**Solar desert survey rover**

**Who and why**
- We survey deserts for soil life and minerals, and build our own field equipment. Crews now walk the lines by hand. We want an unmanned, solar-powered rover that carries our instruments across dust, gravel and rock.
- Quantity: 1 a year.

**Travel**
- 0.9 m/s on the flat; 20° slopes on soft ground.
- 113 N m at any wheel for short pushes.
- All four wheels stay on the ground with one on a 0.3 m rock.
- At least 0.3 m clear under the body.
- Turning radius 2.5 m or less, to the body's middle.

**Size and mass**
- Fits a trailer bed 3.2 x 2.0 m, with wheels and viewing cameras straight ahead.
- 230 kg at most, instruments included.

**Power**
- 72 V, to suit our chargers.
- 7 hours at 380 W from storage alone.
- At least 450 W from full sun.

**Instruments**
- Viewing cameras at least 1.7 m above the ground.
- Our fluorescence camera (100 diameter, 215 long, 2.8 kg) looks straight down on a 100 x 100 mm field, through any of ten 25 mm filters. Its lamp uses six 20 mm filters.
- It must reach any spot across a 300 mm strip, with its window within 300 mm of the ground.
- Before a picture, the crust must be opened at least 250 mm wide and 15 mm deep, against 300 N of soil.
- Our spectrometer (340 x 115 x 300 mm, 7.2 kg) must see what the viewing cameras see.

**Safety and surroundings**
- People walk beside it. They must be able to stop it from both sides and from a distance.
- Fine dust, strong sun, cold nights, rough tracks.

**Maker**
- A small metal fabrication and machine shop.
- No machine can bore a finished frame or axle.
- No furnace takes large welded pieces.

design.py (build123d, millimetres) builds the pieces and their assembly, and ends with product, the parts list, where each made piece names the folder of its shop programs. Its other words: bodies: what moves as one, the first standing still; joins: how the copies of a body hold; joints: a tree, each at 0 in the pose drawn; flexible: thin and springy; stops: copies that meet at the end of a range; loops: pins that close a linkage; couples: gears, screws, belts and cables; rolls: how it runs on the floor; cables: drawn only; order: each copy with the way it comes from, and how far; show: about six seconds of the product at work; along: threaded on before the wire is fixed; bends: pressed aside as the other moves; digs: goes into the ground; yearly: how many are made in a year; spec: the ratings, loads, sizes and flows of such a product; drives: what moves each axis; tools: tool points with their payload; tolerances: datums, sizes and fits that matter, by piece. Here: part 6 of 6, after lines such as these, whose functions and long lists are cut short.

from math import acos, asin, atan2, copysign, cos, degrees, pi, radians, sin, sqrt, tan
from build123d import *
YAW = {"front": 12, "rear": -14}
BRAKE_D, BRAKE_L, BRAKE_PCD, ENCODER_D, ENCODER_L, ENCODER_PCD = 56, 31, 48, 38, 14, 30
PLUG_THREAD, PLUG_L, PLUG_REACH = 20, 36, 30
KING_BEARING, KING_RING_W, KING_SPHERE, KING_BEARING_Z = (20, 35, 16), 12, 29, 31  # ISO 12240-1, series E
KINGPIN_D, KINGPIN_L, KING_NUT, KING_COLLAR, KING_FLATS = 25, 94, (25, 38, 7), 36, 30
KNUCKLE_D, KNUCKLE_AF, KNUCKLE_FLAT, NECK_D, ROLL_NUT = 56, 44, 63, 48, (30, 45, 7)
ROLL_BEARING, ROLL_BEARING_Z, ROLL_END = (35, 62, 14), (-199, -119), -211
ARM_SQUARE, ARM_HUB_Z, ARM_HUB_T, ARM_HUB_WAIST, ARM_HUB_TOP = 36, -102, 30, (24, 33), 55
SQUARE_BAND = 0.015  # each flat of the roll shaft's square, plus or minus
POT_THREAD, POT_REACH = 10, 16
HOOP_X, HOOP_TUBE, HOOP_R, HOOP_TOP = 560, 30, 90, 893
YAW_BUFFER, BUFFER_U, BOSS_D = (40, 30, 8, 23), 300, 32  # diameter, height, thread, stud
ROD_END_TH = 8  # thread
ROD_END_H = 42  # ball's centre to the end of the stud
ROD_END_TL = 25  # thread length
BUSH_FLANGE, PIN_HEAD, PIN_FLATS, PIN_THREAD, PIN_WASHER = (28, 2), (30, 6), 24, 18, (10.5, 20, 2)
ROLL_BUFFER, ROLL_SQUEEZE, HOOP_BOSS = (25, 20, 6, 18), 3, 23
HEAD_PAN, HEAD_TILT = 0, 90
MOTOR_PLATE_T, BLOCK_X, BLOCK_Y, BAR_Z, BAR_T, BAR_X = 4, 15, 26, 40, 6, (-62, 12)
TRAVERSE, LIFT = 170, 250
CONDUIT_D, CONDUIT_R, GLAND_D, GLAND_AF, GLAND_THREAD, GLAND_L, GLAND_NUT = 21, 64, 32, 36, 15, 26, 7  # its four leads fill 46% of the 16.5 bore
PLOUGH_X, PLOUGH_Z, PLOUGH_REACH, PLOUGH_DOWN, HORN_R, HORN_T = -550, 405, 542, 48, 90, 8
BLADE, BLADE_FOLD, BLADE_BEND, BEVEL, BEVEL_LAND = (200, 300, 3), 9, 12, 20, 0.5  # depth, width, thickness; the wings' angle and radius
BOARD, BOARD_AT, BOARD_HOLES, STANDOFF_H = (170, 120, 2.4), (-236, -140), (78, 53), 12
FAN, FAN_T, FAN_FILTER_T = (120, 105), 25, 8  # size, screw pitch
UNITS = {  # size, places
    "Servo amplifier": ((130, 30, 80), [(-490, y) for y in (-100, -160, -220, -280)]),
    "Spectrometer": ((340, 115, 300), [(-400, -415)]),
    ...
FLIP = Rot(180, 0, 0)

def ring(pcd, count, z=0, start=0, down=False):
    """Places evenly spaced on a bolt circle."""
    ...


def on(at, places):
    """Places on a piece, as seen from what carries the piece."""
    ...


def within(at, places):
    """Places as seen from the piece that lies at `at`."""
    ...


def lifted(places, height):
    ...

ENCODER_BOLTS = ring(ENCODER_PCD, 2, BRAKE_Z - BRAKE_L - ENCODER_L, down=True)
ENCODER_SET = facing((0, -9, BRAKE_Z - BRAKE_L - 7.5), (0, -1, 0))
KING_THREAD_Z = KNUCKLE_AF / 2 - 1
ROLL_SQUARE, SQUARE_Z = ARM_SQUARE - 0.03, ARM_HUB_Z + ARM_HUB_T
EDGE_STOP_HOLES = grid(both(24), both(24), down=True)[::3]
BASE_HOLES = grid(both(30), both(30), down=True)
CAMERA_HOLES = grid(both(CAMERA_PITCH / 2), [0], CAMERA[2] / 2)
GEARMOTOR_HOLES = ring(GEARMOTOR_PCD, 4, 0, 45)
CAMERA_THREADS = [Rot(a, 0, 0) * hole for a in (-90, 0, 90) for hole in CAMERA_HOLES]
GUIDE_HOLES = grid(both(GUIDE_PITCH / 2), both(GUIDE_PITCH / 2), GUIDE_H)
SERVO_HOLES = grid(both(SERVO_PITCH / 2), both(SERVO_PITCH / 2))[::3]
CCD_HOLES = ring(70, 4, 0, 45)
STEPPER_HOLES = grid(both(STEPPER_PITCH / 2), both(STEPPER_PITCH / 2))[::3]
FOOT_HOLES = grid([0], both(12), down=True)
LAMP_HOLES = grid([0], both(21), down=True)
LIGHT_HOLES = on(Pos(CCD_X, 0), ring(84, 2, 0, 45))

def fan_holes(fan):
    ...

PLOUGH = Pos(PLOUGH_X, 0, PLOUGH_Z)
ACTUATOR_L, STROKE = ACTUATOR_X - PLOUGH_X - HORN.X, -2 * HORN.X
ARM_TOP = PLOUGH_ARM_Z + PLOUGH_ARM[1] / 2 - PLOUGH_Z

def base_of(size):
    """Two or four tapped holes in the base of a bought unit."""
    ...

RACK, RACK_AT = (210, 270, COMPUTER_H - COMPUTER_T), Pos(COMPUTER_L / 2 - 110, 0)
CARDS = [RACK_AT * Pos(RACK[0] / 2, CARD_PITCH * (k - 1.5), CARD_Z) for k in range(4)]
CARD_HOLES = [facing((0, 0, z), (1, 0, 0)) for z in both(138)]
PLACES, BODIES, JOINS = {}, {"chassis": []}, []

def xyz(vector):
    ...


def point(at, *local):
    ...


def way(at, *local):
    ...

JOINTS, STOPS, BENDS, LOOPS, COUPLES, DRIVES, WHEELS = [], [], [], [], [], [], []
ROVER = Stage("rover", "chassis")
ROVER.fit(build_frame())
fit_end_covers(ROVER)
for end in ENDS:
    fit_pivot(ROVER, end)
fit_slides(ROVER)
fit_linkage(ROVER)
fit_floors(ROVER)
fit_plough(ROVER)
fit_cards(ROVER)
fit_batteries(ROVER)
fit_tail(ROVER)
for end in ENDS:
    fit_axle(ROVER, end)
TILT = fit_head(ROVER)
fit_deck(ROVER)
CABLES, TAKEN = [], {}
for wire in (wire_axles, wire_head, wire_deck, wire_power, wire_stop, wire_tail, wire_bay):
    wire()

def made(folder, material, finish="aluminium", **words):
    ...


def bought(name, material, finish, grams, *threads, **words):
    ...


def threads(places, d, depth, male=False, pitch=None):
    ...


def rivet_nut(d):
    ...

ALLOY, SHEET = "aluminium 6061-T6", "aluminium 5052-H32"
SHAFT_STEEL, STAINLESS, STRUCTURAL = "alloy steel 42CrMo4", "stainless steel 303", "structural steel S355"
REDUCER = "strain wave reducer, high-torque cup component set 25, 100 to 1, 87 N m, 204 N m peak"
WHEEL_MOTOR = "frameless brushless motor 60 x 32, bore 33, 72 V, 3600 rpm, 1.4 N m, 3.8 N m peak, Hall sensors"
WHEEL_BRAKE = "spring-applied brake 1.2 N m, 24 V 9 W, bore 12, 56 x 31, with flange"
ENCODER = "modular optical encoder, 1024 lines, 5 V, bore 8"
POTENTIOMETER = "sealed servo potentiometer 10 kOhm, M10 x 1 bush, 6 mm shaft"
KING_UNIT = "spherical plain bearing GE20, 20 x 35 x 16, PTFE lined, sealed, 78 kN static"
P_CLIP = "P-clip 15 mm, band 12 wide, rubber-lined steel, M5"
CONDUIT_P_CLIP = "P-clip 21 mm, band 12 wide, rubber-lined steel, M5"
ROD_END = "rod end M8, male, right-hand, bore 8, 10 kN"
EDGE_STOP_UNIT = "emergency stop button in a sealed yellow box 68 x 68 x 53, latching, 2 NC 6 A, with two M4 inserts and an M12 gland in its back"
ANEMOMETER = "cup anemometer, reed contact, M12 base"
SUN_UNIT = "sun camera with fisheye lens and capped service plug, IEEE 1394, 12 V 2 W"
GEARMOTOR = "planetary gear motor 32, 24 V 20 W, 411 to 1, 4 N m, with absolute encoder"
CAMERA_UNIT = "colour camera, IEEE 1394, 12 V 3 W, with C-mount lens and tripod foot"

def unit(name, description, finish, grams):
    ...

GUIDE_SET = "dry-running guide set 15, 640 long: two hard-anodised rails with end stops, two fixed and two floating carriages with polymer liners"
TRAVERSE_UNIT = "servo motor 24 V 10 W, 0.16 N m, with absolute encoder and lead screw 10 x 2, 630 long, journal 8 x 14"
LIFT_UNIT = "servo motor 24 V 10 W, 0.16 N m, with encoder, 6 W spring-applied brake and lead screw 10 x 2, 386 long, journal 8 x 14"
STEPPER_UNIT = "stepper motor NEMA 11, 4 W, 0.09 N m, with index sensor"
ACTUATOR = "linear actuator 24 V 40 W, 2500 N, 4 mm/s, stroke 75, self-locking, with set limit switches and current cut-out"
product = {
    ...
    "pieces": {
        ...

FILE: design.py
        "Friction shim": bought("diamond-coated friction shim for a size 25 flexspline, 0.15 thick", "spring steel", "nickel", 1),
        "Flexspline ring": made("flexspline_ring", "steel C45", "steel"),
        "Wheel seal": bought("shaft seal 45 x 62 x 8 with dust lip", "rubber NBR", "black rubber", 22),
        "Circular spline": bought(REDUCER, "cast iron", "grey steel", 210),
        "Flexspline": bought(REDUCER, "alloy steel", "bright steel", 84),
        "Wave generator": bought(REDUCER, "bearing steel", "bright steel", 126),
        "Motor shield": made("motor_shield", ALLOY),
        "Bearing retainer": made("bearing_retainer", "stainless steel 304", "stainless steel"),
        "Wave spring": bought("bearing preload wave spring for a 24 bore, three waves, 3.6 free, 67 N at 1.6", "spring steel", "blackened steel", 0.4, flexible=True),
        "Motor housing": made("motor_housing", ALLOY),
        "Motor stator": bought(WHEEL_MOTOR, "laminated silicon steel", "copper", 410),
        "Motor rotor": bought(WHEEL_MOTOR, "steel ring with neodymium magnets", "nickel", 140),
        "Rotor shaft": made("rotor_shaft", SHAFT_STEEL, "steel"),
        "Brake body": bought(WHEEL_BRAKE, "mild steel S235", "zinc steel", 340, threads(lifted(ENCODER_BOLTS, -ENCODER_L), 3, 8)),
        "Brake disc": bought(WHEEL_BRAKE, "steel hub, aluminium disc with linings", "black linings", 25),
        "Encoder body": bought(ENCODER, "PBT-GF30", "black plastic", 25),
        "Encoder disc": bought(ENCODER, "aluminium", "aluminium", 4, threads([ENCODER_SET * Pos(0, 0, -2.5)], 3, 2.5)),
        "Motor can": made("motor_can", "PA12", "black plastic"),
        "Can seal": bought("O-ring 82 x 2", "rubber NBR", "black rubber", 1),
        "Can lid": made("can_lid", "PA12", "black plastic"),
        "Lid seal": bought("O-ring 74 x 2", "rubber NBR", "black rubber", 1),
        "Drive socket": bought("sealed hybrid feed-through socket M22, keyed at both ends: 4 poles of 20 A, 14 signal contacts", "zinc", "nickel", 45, threads([Pos()], 22, 12, True, 1), threads([Pos(0, 0, 15)], PLUG_THREAD, 12, True, 1)),
        "Inner plug": bought("low hybrid plug with coupling ring M22, keyed, crimp contacts, side entry", "PA6", "black plastic", 8, threads([Pos(0, 0, -8.5)], 22, 3.5, pitch=1)),
        "Drive plug": bought("right-angle hybrid servo plug with coupling nut, keyed, for two cables", "zinc", "nickel", 60, threads([Pos(0, 0, 15)], PLUG_THREAD, 12, pitch=1)),
        "Drive key": bought("parallel key DIN 6885 A 4 x 4 x 12", "steel C45", "steel", 1.4),
        "Drive dowel": bought("hardened dowel pin 3 m6 x 12, steel, ISO 8734", "steel", "steel", 0.7),
        "End washer": bought("penny washer M4, 16 x 1.2", "steel", "zinc steel", 1.3),
        "Bearing 6908 inner ring": bought("ball bearing 6908-2RS, 40 x 62 x 12", "bearing steel", "steel", 42),
        "Bearing 6908 outer ring": bought("ball bearing 6908-2RS, 40 x 62 x 12", "bearing steel", "steel", 70),
        "Bearing 6901 inner ring": {"bought": "BEARING 6901"},
        "Bearing 6901 outer ring": {"bought": "BEARING 6901"},
        "Outer web": made("outer_web", ALLOY),
        "Inner web": made("inner_web", ALLOY),
        "Front top flange": made("front_top_flange", ALLOY),
        "Rear top flange": made("rear_top_flange", ALLOY),
        "Bottom flange": made("bottom_flange", ALLOY),
        "Web rib": made("web_rib", ALLOY),
        "Mast rib": made("mast_rib", ALLOY),
        "Cable clip": bought(P_CLIP, "zinc steel", "zinc steel", 6.6),
        "Clip liner": bought(P_CLIP, "rubber", "black rubber", 1.6, flexible=True),
        "Conduit clip": bought(CONDUIT_P_CLIP, "zinc steel", "zinc steel", 8.1),
        "Conduit liner": bought(CONDUIT_P_CLIP, "rubber", "black rubber", 2.1, flexible=True),
        "Kingpin seat": made("kingpin_seat", ALLOY),
        "Kingpin cap": made("kingpin_cap", ALLOY),
        "Kingpin": made("kingpin", SHAFT_STEEL, "steel", threads=threads([Pos(0, 0, KING_BEARING_Z)], KINGPIN_D, KING_BEARING_Z - KING_THREAD_Z, True, 1.5)),
        "Kingpin nut": bought("self-locking slotted nut M25 x 1.5", "steel", "blackened steel", 30, threads([Pos(0, 0, KING_NUT[2])], KING_NUT[0], KING_NUT[2], pitch=1.5)),
        "Roll shaft": made("roll_shaft", SHAFT_STEEL, "zinc steel", threads=threads([Pos(0, 0, ROLL_BEARING_Z[0] - 2)], ROLL_NUT[0], 10, True, 1.5)),
        "Roll cartridge": made("roll_cartridge", ALLOY),
        "Sensor cap": made("sensor_cap", ALLOY),
        "Roll bearing spacer": made("roll_bearing_spacer", ALLOY),
        "Roll collar": made("roll_collar", "stainless steel 304", "stainless steel"),
        "Roll nut": bought("self-locking slotted nut M30 x 1.5", "steel", "blackened steel", 45, threads([Pos(0, 0, ROLL_NUT[2])], ROLL_NUT[0], ROLL_NUT[2], pitch=1.5)),
        "Potentiometer body": bought(POTENTIOMETER, "aluminium", "black plastic", 22, threads([Pos()], POT_THREAD, 8, True, 1)),
        "Potentiometer shaft": bought(POTENTIOMETER, "stainless steel", "steel", 6),
        "Cap plug": bought("screw plug DIN 908 M10 x 1", "steel", "zinc steel", 7, threads([Pos()], POT_THREAD, 8, True, 1)),
        "Side rail": made("side_rail", ALLOY),
        "Left vee rail": made("left_vee_rail", ALLOY),
        "Right vee rail": made("right_vee_rail", ALLOY),
        "Buffer boss": made("buffer_boss", ALLOY),
        "Nose box": made("nose_box", ALLOY),
        "Floor bearer": made("floor_bearer", ALLOY),
        "Bay bearer": made("bay_bearer", ALLOY),
        "Middle hoop": made("middle_hoop", "aluminium 6063-T6"),
        "End hoop": made("end_hoop", "aluminium 6063-T6"),
        "Hoop boss": made("hoop_boss", ALLOY),
        "Spine": made("spine", ALLOY),
        "Corner post": made("corner_post", ALLOY),
        "Nose post": made("nose_post", ALLOY),
        "Yaw buffer": bought("rubber buffer 40 x 30 M8, one stud 23 mm", "rubber NR", "black rubber", 75, threads([Pos()], *YAW_BUFFER[2:], True)),
        "Roll buffer": bought("rubber buffer 25 x 20 M6, one stud 18 mm", "rubber NR", "black rubber", 22, threads([Pos()], *ROLL_BUFFER[2:], True)),
        "Upright": made("upright", ALLOY),
        "Upright hub": made("upright_hub", ALLOY),
        "Roll stop": made("roll_stop", ALLOY),
        "Upright lug": made("upright_lug", ALLOY),
        "Balance lug": made("balance_lug", ALLOY),
        "Balance beam": made("balance_beam", ALLOY),
        "Balance boss": made("balance_boss", ALLOY),
        "Balance bush": bought("flanged sintered bush 20 x 24 x 16, flange 28 x 2", "sintered bronze", "bronze", 17),
        "Balance pin": made("balance_pin", SHAFT_STEEL, "zinc steel", threads=threads([Pos(0, 0, -HOOP_TUBE + 2)], 10, PIN_THREAD, True)),
        "Rod end body": bought(ROD_END, "zinc steel", "zinc steel", 21.7, threads([Pos(0, 0, ROD_END_TL - ROD_END_H)], ROD_END_TH, ROD_END_TL, True)),
        "Rod end ball": bought(ROD_END, "bearing steel", "chrome", 10.3),
        "Link sleeve": made("link_sleeve", ALLOY),
        "Rivet nut M4": rivet_nut(4),
        "Rivet nut M5": rivet_nut(5),
        "Rivet nut M6": rivet_nut(6),
        "Ball spacer": bought("spacer sleeve 8.2 x 11 x 5", "steel", "zinc steel", 1.7),
        "Thin nut M8": {"bought": "ISO4035 M8"},
        "Lock nut M10": {"bought": "ISO7040 M10"},
        "Washer M10": {"bought": "ISO7089 M10"},
        "Grommet": bought("split rubber grommet for a 25 mm hole, 25 x 15, 3 mm panel", "rubber EPDM", "black rubber", 4),
        "Kingpin shim": bought("bearing shim 28 x 35 x 0.5, from a set in steps of 0.1", "steel", "steel", 1.3),
        "Sensor coupling": bought("elastomer sleeve coupling for a 6 mm shaft and a 10 mm bore", "rubber NBR", "black rubber", 0.7),
        "Kingpin bearing ball": bought(KING_UNIT, "bearing steel", "chrome", 25),
        "Kingpin bearing ring": bought(KING_UNIT, "bearing steel", "steel", 38),
        "Bearing 6007 inner ring": bought("ball bearing 6007-2RS, 35 x 62 x 14", "bearing steel", "steel", 55),
        "Bearing 6007 outer ring": bought("ball bearing 6007-2RS, 35 x 62 x 14", "bearing steel", "steel", 100),
        "Side cover": made("side_cover", "ASA", "#232523 plastic"),
        "Front cover": made("front_cover", "ASA", "#232523 plastic"),
        "Rear cover": made("rear_cover", "ASA", "#232523 plastic"),
        "Cover bush": bought("shoulder washer M4, neck 6 x 2, flange 13 x 1.5", "stainless steel", "black steel", 1.6),
        "Right panel": made("right_panel", SHEET),
        "Left panel": made("left_panel", SHEET),
        "Stop button": bought("emergency stop button 22 mm, latching, 2 NC 6 A", "PA6", "#c0281e plastic", 60, threads([Pos()], 22, 14, True, 1)),
        "Key switch": bought("key switch 22 mm, 2 positions, 6 A, with key", "PA6", "black plastic", 55, threads([Pos()], 22, 14, True, 1)),
        "Panel socket": bought("sealed circular data socket 22 mm with cap, 8 pins, threaded coupling", "zinc", "grey steel", 40, threads([Pos()], 22, 14, True, 1)),
        "Charge socket": bought("sealed circular power socket 22 mm with cap, 3 shrouded contacts, 250 V 16 A, keyed bayonet", "zinc", "grey steel", 45, threads([Pos()], 22, 14, True, 1)),
        "Toggle switch": bought("two-pole toggle switch 12 mm, 24 V 10 A, with boot", "brass", "chrome", 20, threads([Pos()], 12, 10, True, 0.75)),
        "Display": bought("panel display 110 x 92, 5 V 1 W, with spring clips", "ABS", "#585d70 plastic", 180),
        "Panel nut 22": bought("panel nut M22 x 1", "PA6", "black plastic", 2, threads([Pos(0, 0, 5)], 22, 5, pitch=1)),
        "Panel nut 12": bought("panel nut M12 x 0.75", "brass", "nickel", 1.5, threads([Pos(0, 0, 2.5)], 12, 2.5, pitch=0.75)),
        "Lock nut M4": {"bought": "ISO10511 M4"},
        "Lock nut M3": {"bought": "ISO10511 M3"},
        "Crush sleeve": bought("aluminium round spacer M4 x 30, plain, outside 8", "aluminium", "aluminium", 3),
        "Mast grommet": bought("split rubber grommet for a 20 mm hole, 20 x 12, 2 mm panel", "rubber EPDM", "black rubber", 2),
        "Mast tie": bought("cable tie 4.8 x 200, UV-resistant", "PA66", "black plastic", 1.2, flexible=True),
        "Deck rail": made("deck_rail", ALLOY),
        "Deck rib": made("deck_rib", ALLOY),
        "Deck edge": made("deck_edge", ALLOY),
        "Deck stringer": made("deck_stringer", ALLOY),
        "Deck skin": made("deck_skin", SHEET, "#e4e6ea paint"),
        "Solar module": bought("laminated module of 25 triple-junction GaAs cells, 56 V 15 W", "glass and GaAs laminate", "#24467e plastic", 130),
        "Junction box": bought("solar junction box with blocking diodes and cable glands, 150 V 3 A", "PC", "#d8d8d8 plastic", 60),
        "Deck hinge": bought("stainless butt hinge 64 x 44", "stainless steel 304", "stainless steel", 55),
        "Stop bracket": made("stop_bracket", SHEET),
        "Edge stop": bought(EDGE_STOP_UNIT, "PC", "#e0b020 plastic", 170, threads(EDGE_STOP_HOLES, 4, 8)),
        "Edge stop head": bought(EDGE_STOP_UNIT, "PA6", "#c0281e plastic", 30),
        "Tail shelf": made("tail_shelf", SHEET),
        "Tail crossbar": made("tail_crossbar", ALLOY),
        "Tail strut": made("tail_strut", ALLOY),
        "Tail foot": made("tail_foot", ALLOY),
        "Tail brace": made("tail_brace", ALLOY),
        "Tail boom": made("tail_boom", SHEET, "#3a3f3a paint"),
        "GPS antenna": bought("GPS dome antenna 150, 5 V", "ASA", "white plastic", 450, threads(BASE_HOLES[::3], 4, 10)),
        "Weather station": bought("weather logger in a sun shield: temperature, pressure, humidity, sunlight, ultraviolet, 12 V 1 W", "ASA", "#2e2e30 plastic", 900, threads(BASE_HOLES[::3], 4, 10)),
        "Weather shield": bought("weather logger in a sun shield: temperature, pressure, humidity, sunlight, ultraviolet, 12 V 1 W", "ASA", "white plastic", 200),
        "Sun camera": bought(SUN_UNIT, "aluminium", "aluminium", 700, threads(BASE_HOLES[::3], 4, 10)),
        "Sun camera plug": bought(SUN_UNIT, "PA6", "#b02a24 plastic", 12),
        "Radio antenna": bought("2.4 GHz collinear antenna, 550 long, M12 base", "glass fibre", "white plastic", 300, threads([Pos()], 12, 16, True, 0.75)),
        "Whip antenna": bought("900 MHz whip antenna for the radio stop, M12 base", "TPU", "black plastic", 40, threads([Pos()], 12, 16, True, 0.75)),
        "Anemometer": bought(ANEMOMETER, "PC", "black plastic", 110, threads([Pos()], 12, 16, True, 0.75)),
        "Wind cups": bought(ANEMOMETER, "PC", "black plastic", 40),
        "Left mast leg": made("left_mast_leg", ALLOY),
        "Right mast leg": made("right_mast_leg", ALLOY),
        "Sun shade": made("sun_shade", SHEET),
        "Mast cap": made("mast_cap", ALLOY),
        "Pan pinion": made("pan_pinion", "brass C360", "brass"),
        "Pan wheel": made("pan_wheel", ALLOY),
        "Pan case": made("pan_case", ALLOY),
        "Pan lid": made("pan_lid", ALLOY),
        "Pan shaft": made("pan_shaft", STAINLESS, "stainless steel"),
        "Motor plate": made("motor_plate", ALLOY),
        "Yoke": made("yoke", ALLOY),
        "Tilt block": made("tilt_block", ALLOY),
        "Camera bar": made("camera_bar", ALLOY),
        "Gearmotor": bought(GEARMOTOR, "steel", "black steel", 370, threads(GEARMOTOR_HOLES, 3, 6)),
        "Gearmotor shaft": bought(GEARMOTOR, "steel", "steel", 20),
        "Camera": bought(CAMERA_UNIT, "aluminium", "#b4b4b0 paint", 230, threads(CAMERA_THREADS, 3, 8)),
        "Lens": bought(CAMERA_UNIT, "aluminium and glass", "black plastic", 80),
        "Camera foot": bought(CAMERA_UNIT, "PA6", "black plastic", 10),
        "Spectrometer optic": bought("1 degree fore-optic for the spectrometer's fibre", "aluminium", "black paint", 260, threads(lifted(CAMERA_HOLES, 4), 3, 8)),
        "Tilt pin": {"bought": "ISO2338 8x24"},
        "Pan dowel": {"bought": "ISO2338 4x16"},
        "Pan stop post": {"bought": "ISO2338 5x24"},
        "Pan stop pin": {"bought": "ISO2338 5x28"},
        "Set screw M3x5": {"bought": "ISO4026 M3x5"},
        "Motor key": bought("parallel key DIN 6885 A 2 x 2 x 10", "steel C45", "steel", 0.3),
        "Pan key": bought("parallel key DIN 6885 A 4 x 4 x 10", "steel C45", "steel", 1.1),
        "Set screw M4x8": {"bought": "ISO4026 M4x8"},
        "Set screw M5x12": {"bought": "ISO4026 M5x12"},
        "Bearing 6902 inner ring": {"bought": "BEARING 6902"},
        "Bearing 6902 outer ring": {"bought": "BEARING 6902"},
        "Bearing 688 inner ring": {"bought": "BEARING 688"},
        "Bearing 688 outer ring": {"bought": "BEARING 688"},
        "Guide rail": bought(GUIDE_SET, "aluminium", "grey anodised aluminium", 400),
        "Guide block": bought(GUIDE_SET, "aluminium", "aluminium", 110, threads(GUIDE_HOLES, 4, 7)),
        "Floating block": bought(GUIDE_SET, "aluminium", "aluminium", 110, threads(GUIDE_HOLES, 4, 7)),
        "Slide bracket": made("slide_bracket", SHEET),
        "Camera bracket": made("camera_bracket", SHEET),
        "Traverse motor": bought(TRAVERSE_UNIT, "aluminium", "black paint", 330, threads(SERVO_HOLES, 3, 8)),
        "Lift motor": bought(LIFT_UNIT, "aluminium", "black paint", 480, threads(SERVO_HOLES, 3, 8)),
        "Traverse screw": bought(TRAVERSE_UNIT, "stainless steel", "stainless steel", 260),
        "Lift screw": bought(LIFT_UNIT, "stainless steel", "stainless steel", 210),
        "Traverse nut": bought(TRAVERSE_UNIT, "bronze", "bronze", 60, threads(lifted(SERVO_HOLES, 6), 3, 6)),
        "Lift nut": bought(LIFT_UNIT, "bronze", "bronze", 60, threads(lifted(SERVO_HOLES, 6), 3, 6)),
        "Screw bearing": bought("flange bearing with sintered bush, bore 8", "aluminium and bronze", "aluminium", 25, threads(lifted(SERVO_HOLES, 6), 3, 6)),
        "Carriage": made("carriage", ALLOY),
        "Carriage grommet": bought("split rubber grommet for a 20 mm hole, 20 x 12, 6 mm panel", "rubber EPDM", "black rubber", 3),
        "Lift rod": made("lift_rod", "hardened shaft steel", "steel"),
        "Lift bridge": made("lift_bridge", ALLOY),
        "Home sensor": bought("all-metal inductive proximity switch M8 x 1, range 4 mm, 24 V", "brass", "nickel", 20, threads([Pos(0, 0, 16)], 8, 48, True, 1)),
        "Stop sleeve": made("stop_sleeve", ALLOY),
        "Lift bush": bought("flanged linear ball bush, long, 16 x 28 x 70", "bearing steel", "steel", 160),
        "Imager top": made("imager_top", ALLOY),
        "Conduit gland": bought("gland M32 x 1.5 for corrugated conduit 21, with strain relief", "PA6", "black plastic", 24, threads([Pos(0, 0, GLAND_THREAD)], GLAND_D, GLAND_THREAD, True, 1.5)),
        "Gland nut": bought("gland lock nut M32 x 1.5", "PA6", "black plastic", 5, threads([Pos(0, 0, GLAND_NUT)], GLAND_D, GLAND_NUT, pitch=1.5)),
        "Imager pillar": made("imager_pillar", ALLOY),
        "Imager floor": made("imager_floor", ALLOY, "black anodised aluminium"),
        "Optical deck": made("optical_deck", ALLOY, "black anodised aluminium"),
        "Lens baffle": made("lens_baffle", ALLOY, "black anodised aluminium"),
        "Lamp baffle": made("lamp_baffle", ALLOY, "black anodised aluminium"),
        "Imager skin": made("imager_skin", SHEET),
        "Emission wheel": made("emission_wheel", ALLOY, "black anodised aluminium"),
        "Excitation wheel": made("excitation_wheel", ALLOY, "black anodised aluminium"),
        "Emission filter": bought("band-pass filter 25 x 3", "glass", "#c04030 glass", 4),
        "Excitation filter": bought("band-pass filter 20 x 3", "glass", "#3060c0 glass", 2.5),
        "Stepper": bought(STEPPER_UNIT, "steel", "black steel", 130, threads(on(FLIP, on(Rot(0, 0, 90), STEPPER_HOLES)), 2.5, 5)),
        "Stepper rotor": bought(STEPPER_UNIT, "steel", "steel", 30),
        "Imager camera": bought("cooled 12-bit CCD camera with lens, 100 x 100 mm field, 24 V 110 W", "aluminium", "#303a50 paint", 2800, threads(CCD_HOLES, 4, 10)),
        "Imager fan": bought("axial fan 80 x 25, 24 V 4 W, 80 m3/h, dust-tight motor, with guard", "PBT-GF30", "black plastic", 100),
        "Imager filter": bought("fan filter 80 with guard and washable G4 mat", "ABS", "black plastic", 20),
        "Port glass": bought("fused silica window 60 x 3, anti-reflection coated", "glass", "#d8e8ec glass", 19),
        "Flash lamp": bought("xenon flash lamp in housing, 1 J, 35 W", "aluminium", "black paint", 350, threads(LAMP_HOLES, 4, 8)),
        "Flash supply": bought("flash lamp supply and imager controller in a perforated guard, 24 V 45 W", "aluminium", "zinc steel", 800, threads(FOOT_HOLES, 4, 8)),
        "Dosing pump": bought("solenoid dosing pump with valve and 150 ml bottle, 24 V 4 W", "PP", "white plastic", 300, threads(FOOT_HOLES, 4, 8)),
        "Spray lance": bought("spray lance: three PTFE hoses on a nozzle block", "PTFE", "black plastic", 40),
        "Fibre bundle": bought("fibre bundle with four outlets on a ring", "aluminium and glass fibre", "black plastic", 260, threads(LIGHT_HOLES, 4, 8)),
        "Sensor nut": {"bought": "ISO4035 M8x1"},
        "Stop ring": bought("rubber stop ring 15.5 x 28 x 6", "rubber NBR", "black rubber", 3),
        "Deck standoff": bought("hexagon standoff M4 x 40", "aluminium", "aluminium", 5, threads([Pos(0, 0, 40)], 4, 40)),
        "Board standoff": bought("hexagon standoff M3 x 12", "brass", "nickel", 2, threads([Pos(0, 0, STANDOFF_H)], 3, STANDOFF_H)),
        "Plough cheek": made("plough_cheek", ALLOY),
        "Plough horn": made("plough_horn", STRUCTURAL, "zinc steel"),
        "Plough hub": made("plough_hub", STRUCTURAL, "zinc steel"),
        "Plough arm": made("plough_arm", STRUCTURAL, "zinc steel"),
        "Plough blade": made("plough_blade", "wear steel 450 HB", "zinc steel"),
        "Actuator body": bought(ACTUATOR, "aluminium", "aluminium", 1100),
        "Actuator rod": bought(ACTUATOR, "stainless steel", "stainless steel", 200),
        "Clevis pin": bought("clevis pin 10 x 62 with groove", "stainless steel", "stainless steel", 42),
        "Pivot pin": bought("clevis pin 16 x 62 with groove, tempered steel", "steel C45", "zinc steel", 105),
        "Shear pin": made("shear_pin", "brass C360", "brass"),
        "E-clip": {"bought": "DIN6799 8", "flexible": True},
        "Pivot clip": {"bought": "DIN6799 12"},
        "Front floor": made("front_floor", SHEET),
        "Rear floor": made("rear_floor", SHEET),
        "Computer box": made("computer_box", SHEET),
        "Computer box side": made("computer_box_side", SHEET),
        "Computer box end": made("computer_box_end", SHEET),
        "Fan": bought("axial fan 120 x 25, 12 V 3 W, 100 m3/h", "PBT-GF30", "black plastic", 160),
        "Fan filter": bought("fan filter 120 with guard and washable G3 mat", "ABS", "black plastic", 40),
        "Card rack": bought("6U CompactPCI rack with air plenum, backplane, IEEE 1394 hub and disk", "aluminium", "aluminium", 4200, threads(base_of(RACK) + lifted(fan_holes(FAN), RACK[2]), 4, 10), threads(within(RACK_AT, [card * hole for card in CARDS for hole in CARD_HOLES]), 3, 8)),
        "Computer card": bought("6U processor card, 2.2 GHz, 5 V 35 W", "FR4", "#1f6a3a plastic", 1100),
        "Localiser card": bought("6U processor card, 700 MHz, 5 V 12 W", "FR4", "#1f6a3a plastic", 700),
        "Motion card": bought("6U motion controller, 12 axes, with five 24 V 5 A drivers, a brake output and 8 analogue inputs, 5 V and 24 V", "FR4", "#1f6a3a plastic", 600),
        "Battery": bought("lithium-polymer pack 72 V (84 V full), 1500 Wh, with protection, thermistor, remote switch and 40 A fuse", "lithium-polymer cells in a case", "#30343a plastic", 11000),
        "Battery strap": made("battery_strap", SHEET),
        "Battery pad": bought("self-adhesive foam strip 25 x 3", "foam", "black rubber", 6),
        "Clinch stud M4": {"bought": "STUD M4x12"},
        "Clinch stud M5": {"bought": "STUD M5x12"},
        "Lock nut M5": {"bought": "ISO7040 M5"},
        "Servo amplifier": unit("Servo amplifier", "brushless servo amplifier for 20 to 100 V, 10 A, 20 A peak, with safe torque off and 24 V brake output", "black paint", 450),
        "Spectrometer": unit("Spectrometer", "field spectrometer 350 to 2500 nm, 12 V 40 W", "#c8c8c0 paint", 7200),
        "Converter": unit("Converter", "fused DC converter 43 to 110 V in, set to 24 V 12.5 A, 12 V 25 A or 5 V 30 A, with current limit", "aluminium", 500),
        "Power tracker": unit("Power tracker", "maximum power point tracker 150 V in, 72 V 10 A out; it runs from its input, and wakes a pack that has cut out", "aluminium", 1400),
        "Power monitor": unit("Power monitor", "PC/104 computer, 133 MHz, with voltage, current and temperature inputs, 5 V 4 W", "aluminium", 600),
        "Contactor": unit("Contactor", "two-pole DC contactor 120 V 100 A with mirror contact, coil 24 V with suppressor", "black plastic", 550),
        "Precharge relay": unit("Precharge relay", "precharge relay with 47 Ohm 50 W resistor; it closes the contactor at 90% of the bus, and not if the mirror contact shows it welded", "black plastic", 250),
        "Shunt regulator": unit("Shunt regulator", "shunt regulator set to 88 V, with braking resistor, 400 W on a plate, 2 kW peak", "aluminium", 1000),
        "Array switch": unit("Array switch", "solar combiner box 200 V 10 A: three inputs with diodes and gPV fuses, a fused auxiliary outlet behind the diodes, two-pole DC contactor with 24 V coil", "#d8d8d8 plastic", 500),
        "Coil supply": unit("Coil supply", "fused DC converter 43 to 160 V in, 24 V 10 W out, short-circuit proof", "aluminium", 110),
        "Fuse box": bought("blade fuse box 32 V, three separate banks of four ways, 30 A a way, with return bars and fuses", "PA66", "black plastic", 260, threads(base_of(UNITS["Fuse box"][0]), 4, 10)),
        "Stop receiver": unit("Stop receiver", "radio stop receiver with two-channel watchdog relay and a start contact worked from its hand-held transmitter, 24 V 2 W", "#d0a020 paint", 300),
        "Safety relay": unit("Safety relay", "two-channel emergency stop relay 24 V 2 W, latching, with monitored manual reset and a signal contact", "#d0a020 paint", 220),
        "Data radio": unit("Data radio", "wireless Ethernet bridge 2.4 GHz, 12 V 6 W", "aluminium", 350),
        "GPS receiver": unit("GPS receiver", "GPS receiver with antenna feed and serial port, 5 V 2 W", "aluminium", 200),
        "Gyro": unit("Gyro", "fibre-optic yaw gyro with roll and pitch inclinometers, 12 V 3 W", "aluminium", 500),
        "Power board": made("power_board", "FR4", "green"),
        "Board cover": made("board_cover", SHEET),
        "Board grommet": bought("membrane grommet for a 16 mm hole, cables of 5 to 12, 2 mm panel", "rubber EPDM", "black rubber", 1.3),
        "Cap screw M5x8": {"bought": "ISO4762 M5x8"},
        "Button screw M4x12": {"bought": "ISO7380 M4x12"},
        "Button screw M5x16": {"bought": "ISO7380 M5x16"},
        "Button screw M4x16": {"bought": "ISO7380 M4x16"},
        "Cap screw M6x30": {"bought": "ISO4762 M6x30"},
        "Button screw M3x10": {"bought": "ISO7380 M3x10"},
        "Cap screw M4x20": {"bought": "ISO4762 M4x20"},
        "Cap screw M3x10": {"bought": "ISO4762 M3x10"},
        "Button screw M6x16": {"bought": "ISO7380 M6x16"},
        "Cap screw M2.5x8": {"bought": "ISO4762 M2.5x8"},
        "Button screw M4x10": {"bought": "ISO7380 M4x10"},
        "Cap screw M4x12": {"bought": "ISO4762 M4x12"},
        "Cap screw M3x12": {"bought": "ISO4762 M3x12"},
        "Cap screw M8x25": {"bought": "ISO4762 M8x25"},
        "Button screw M3x8": {"bought": "ISO7380 M3x8"},
        "Cap screw M3x8": {"bought": "ISO4762 M3x8"},
        "Cap screw M5x20": {"bought": "ISO4762 M5x20"},
        "Cap screw M4x25": {"bought": "ISO4762 M4x25"},
        "Cap screw M4x8": {"bought": "ISO4762 M4x8"},
        "Cap screw M3x40": {"bought": "ISO4762 M3x40"},
        "Cap screw M3x20": {"bought": "ISO4762 M3x20"},
        "Cap screw M4x40": {"bought": "ISO4762 M4x40"},
        "Button screw M5x12": {"bought": "ISO7380 M5x12"},
        "Button screw M3x12": {"bought": "ISO7380 M3x12"},
        "Button screw M4x45": {"bought": "ISO7380 M4x45"},
    },
    "bodies": BODIES,
    # Every screw without a lock nut goes in with medium threadlocker; it is no piece or join here
    "joins": JOINS,
    "joints": JOINTS,
    "stops": STOPS,
    "bends": BENDS,
    "loops": LOOPS,
    "couples": COUPLES,
    "drives": DRIVES,
    "order": ROVER.steps,
    "tolerances": {
        "Roll shaft": {"features": [{"at": xyz(flat.position), "place": SQUARE_BAND} for flat in ring(ROLL_SQUARE, 4, SQUARE_Z - ARM_HUB_T / 2)]},
        "together": [["Wheel shaft", "Preload disc"], ["Pan case", "Pan lid"]],  # their dowel holes are reamed through both, and each marked pair stays together
    },
    "digs": ["Plough blade-1", "Plough arm-1"],
    "tools": [{"on": "Camera bar-1", "at": point(TILT, 0, 0, BAR_Z), "payload_kg": 0.5}],  # the rover has no rated payload; this allows for one more instrument
    "rolls": {"along": [-1, 0, 0], "wheels": WHEELS},
    "show": [
        {"move": {"front yaw": -YAW["front"], "rear yaw": -YAW["rear"], "tilt": HEAD_TILT - 10}, "seconds": 1},
        {"move": {"roll": 1200, "pan": 90}, "seconds": 1.4},
        {"move": {"pan": -90}, "seconds": 0.7},
        {"move": {"pan": 0, "tilt": 45, "plough": round(STROKE, 1)}, "seconds": 0.7},
        {"move": {"roll": 700}, "seconds": 0.7},  # the plough cuts as the rover reverses
        {"move": {"plough": 0}, "seconds": 0.4},
        {"move": {"roll": 1100, "traverse": 100}, "seconds": 0.6},
        {"move": {"lift": LIFT, "emission wheel": 180, "excitation wheel": 120}, "seconds": 1},
    ],
    "spec": {"grams": 198000, "volts": 72, "watts": 380, "run_hours": 7,
             "loads": [{"joint": "front left wheel", "newton_metres": 113},
                       # the draught, turned with the arm from where it cuts to where it is stowed
                       {"on": "Plough blade-1", "newtons": 300, "way": way(Rot(0, -PLOUGH_DOWN, 0), -1, 0, 0), "at": point(PLOUGH, PLOUGH_REACH - 20, 0, ARM_TOP + BLADE[2])}]},
    # A cable is one sheath with both poles and all its signal cores; the ties that lace the bundles to the frame every 200 are left out
    # Each lead has a keyed plug under 19 across at the unit or card that it serves, so it passes the bare holes in mast and axle before their split grommets go in; only the drives' plugs are drawn
    # Rails
    #   112 V, 5 A: 36 modules, in pairs, through twelve junction boxes and the array switch to the power tracker; the charging socket feeds the array switch through a diode, so its contacts are dead
    #     The coil supply hangs behind those diodes, ahead of the contacts, and closes them through the first toggle: sun or charger start the charge with the packs flat or cut out
    #   72 V (84 V full), 34 A with all wheels at rated torque and top speed, 55 A at peak: two packs, each fused at 40 A, each on a 6 mm2 lead of its own to its own M5 terminals on the power board
    #     F1 (15 A) takes the tracker in, F2 (15 A) feeds the three converters; the first toggle switches off both packs and the array switch, and the board is dead
    #   72 V drive, 26 A, 47 A at peak: the board through the contactor, on two 16 mm2 cores that bear both packs' fuses; the precharge relay, on F8 and F9 (3 A), closes it once the capacitors are full
    #     F3 to F6 (15 A) feed the amplifiers, 6.4 A each and 11.6 A at peak; F7 the shunt regulator, which burns what braking returns to full packs or an open contactor
    #   Each converter feeds only its bank of the fuse box, on 4 mm2, and each lead from there has its own fuse; leads of 3, 4, 5, 6 and 10 across have cores of 0.34, 0.5, 1, 1.5 and 4 mm2
    #   24 V, 12 A: first converter, to the imager (10 A), the stop loop (2 A) and, through the contactor's second pole, the motion card's drivers (7.5 A)
    #   12 V, 10 A: second converter, to the spectrometer (5 A), the fan and the data radio (1 A each), and the rack (5 A) for cameras, gyro and tail
    #   5 V, 25 A: third converter, to the display and the GPS receiver (1 A each), and the rack (25 A) for cards, power monitor and potentiometers
    #   The outlets of the cards, the amplifiers and the imager's controller have resettable fuses
    # Each wheel motor, with its Hall sensors and brake: its amplifier (limited to 157 N m at the wheel, brake output), orange cable from the drive's plug through the beam and over the pivot
    # Each wheel encoder: the same amplifier, black cable beside the orange one; the motion card commands each amplifier by a cable of its own
    # Pan, tilt, traverse and lift motors and the plough actuator: the motion card's five drivers, one cable each; lift brake, home sensor and the four potentiometers: its brake output and inputs
    # Filter steppers, flash lamp, CCD camera, imager fan and pumps: the imager's controller, with a red 24 V lead and a data cable from the science card
    # Gyro, belly cameras, GPS receiver and tail sensors: the localiser card; navigation cameras, data radio, data socket, display and the other switches: the autonomy card
    # Head cameras and spectrometer: the science card; the grey fibre joins the head's optic to the spectrometer
    # Stop: the yellow loop runs through key, four buttons and radio stop to the safety relay; one channel drops the contactor, which cuts wheels, head, slides and plough, the other takes the amplifiers' torque off, and the brakes fall in
    #   The relay stays open until the loop is whole and start is pressed and let go on the hand-held transmitter, away from the rover; its signal contact makes the motion card drop its commands
    "cables": CABLES,
}
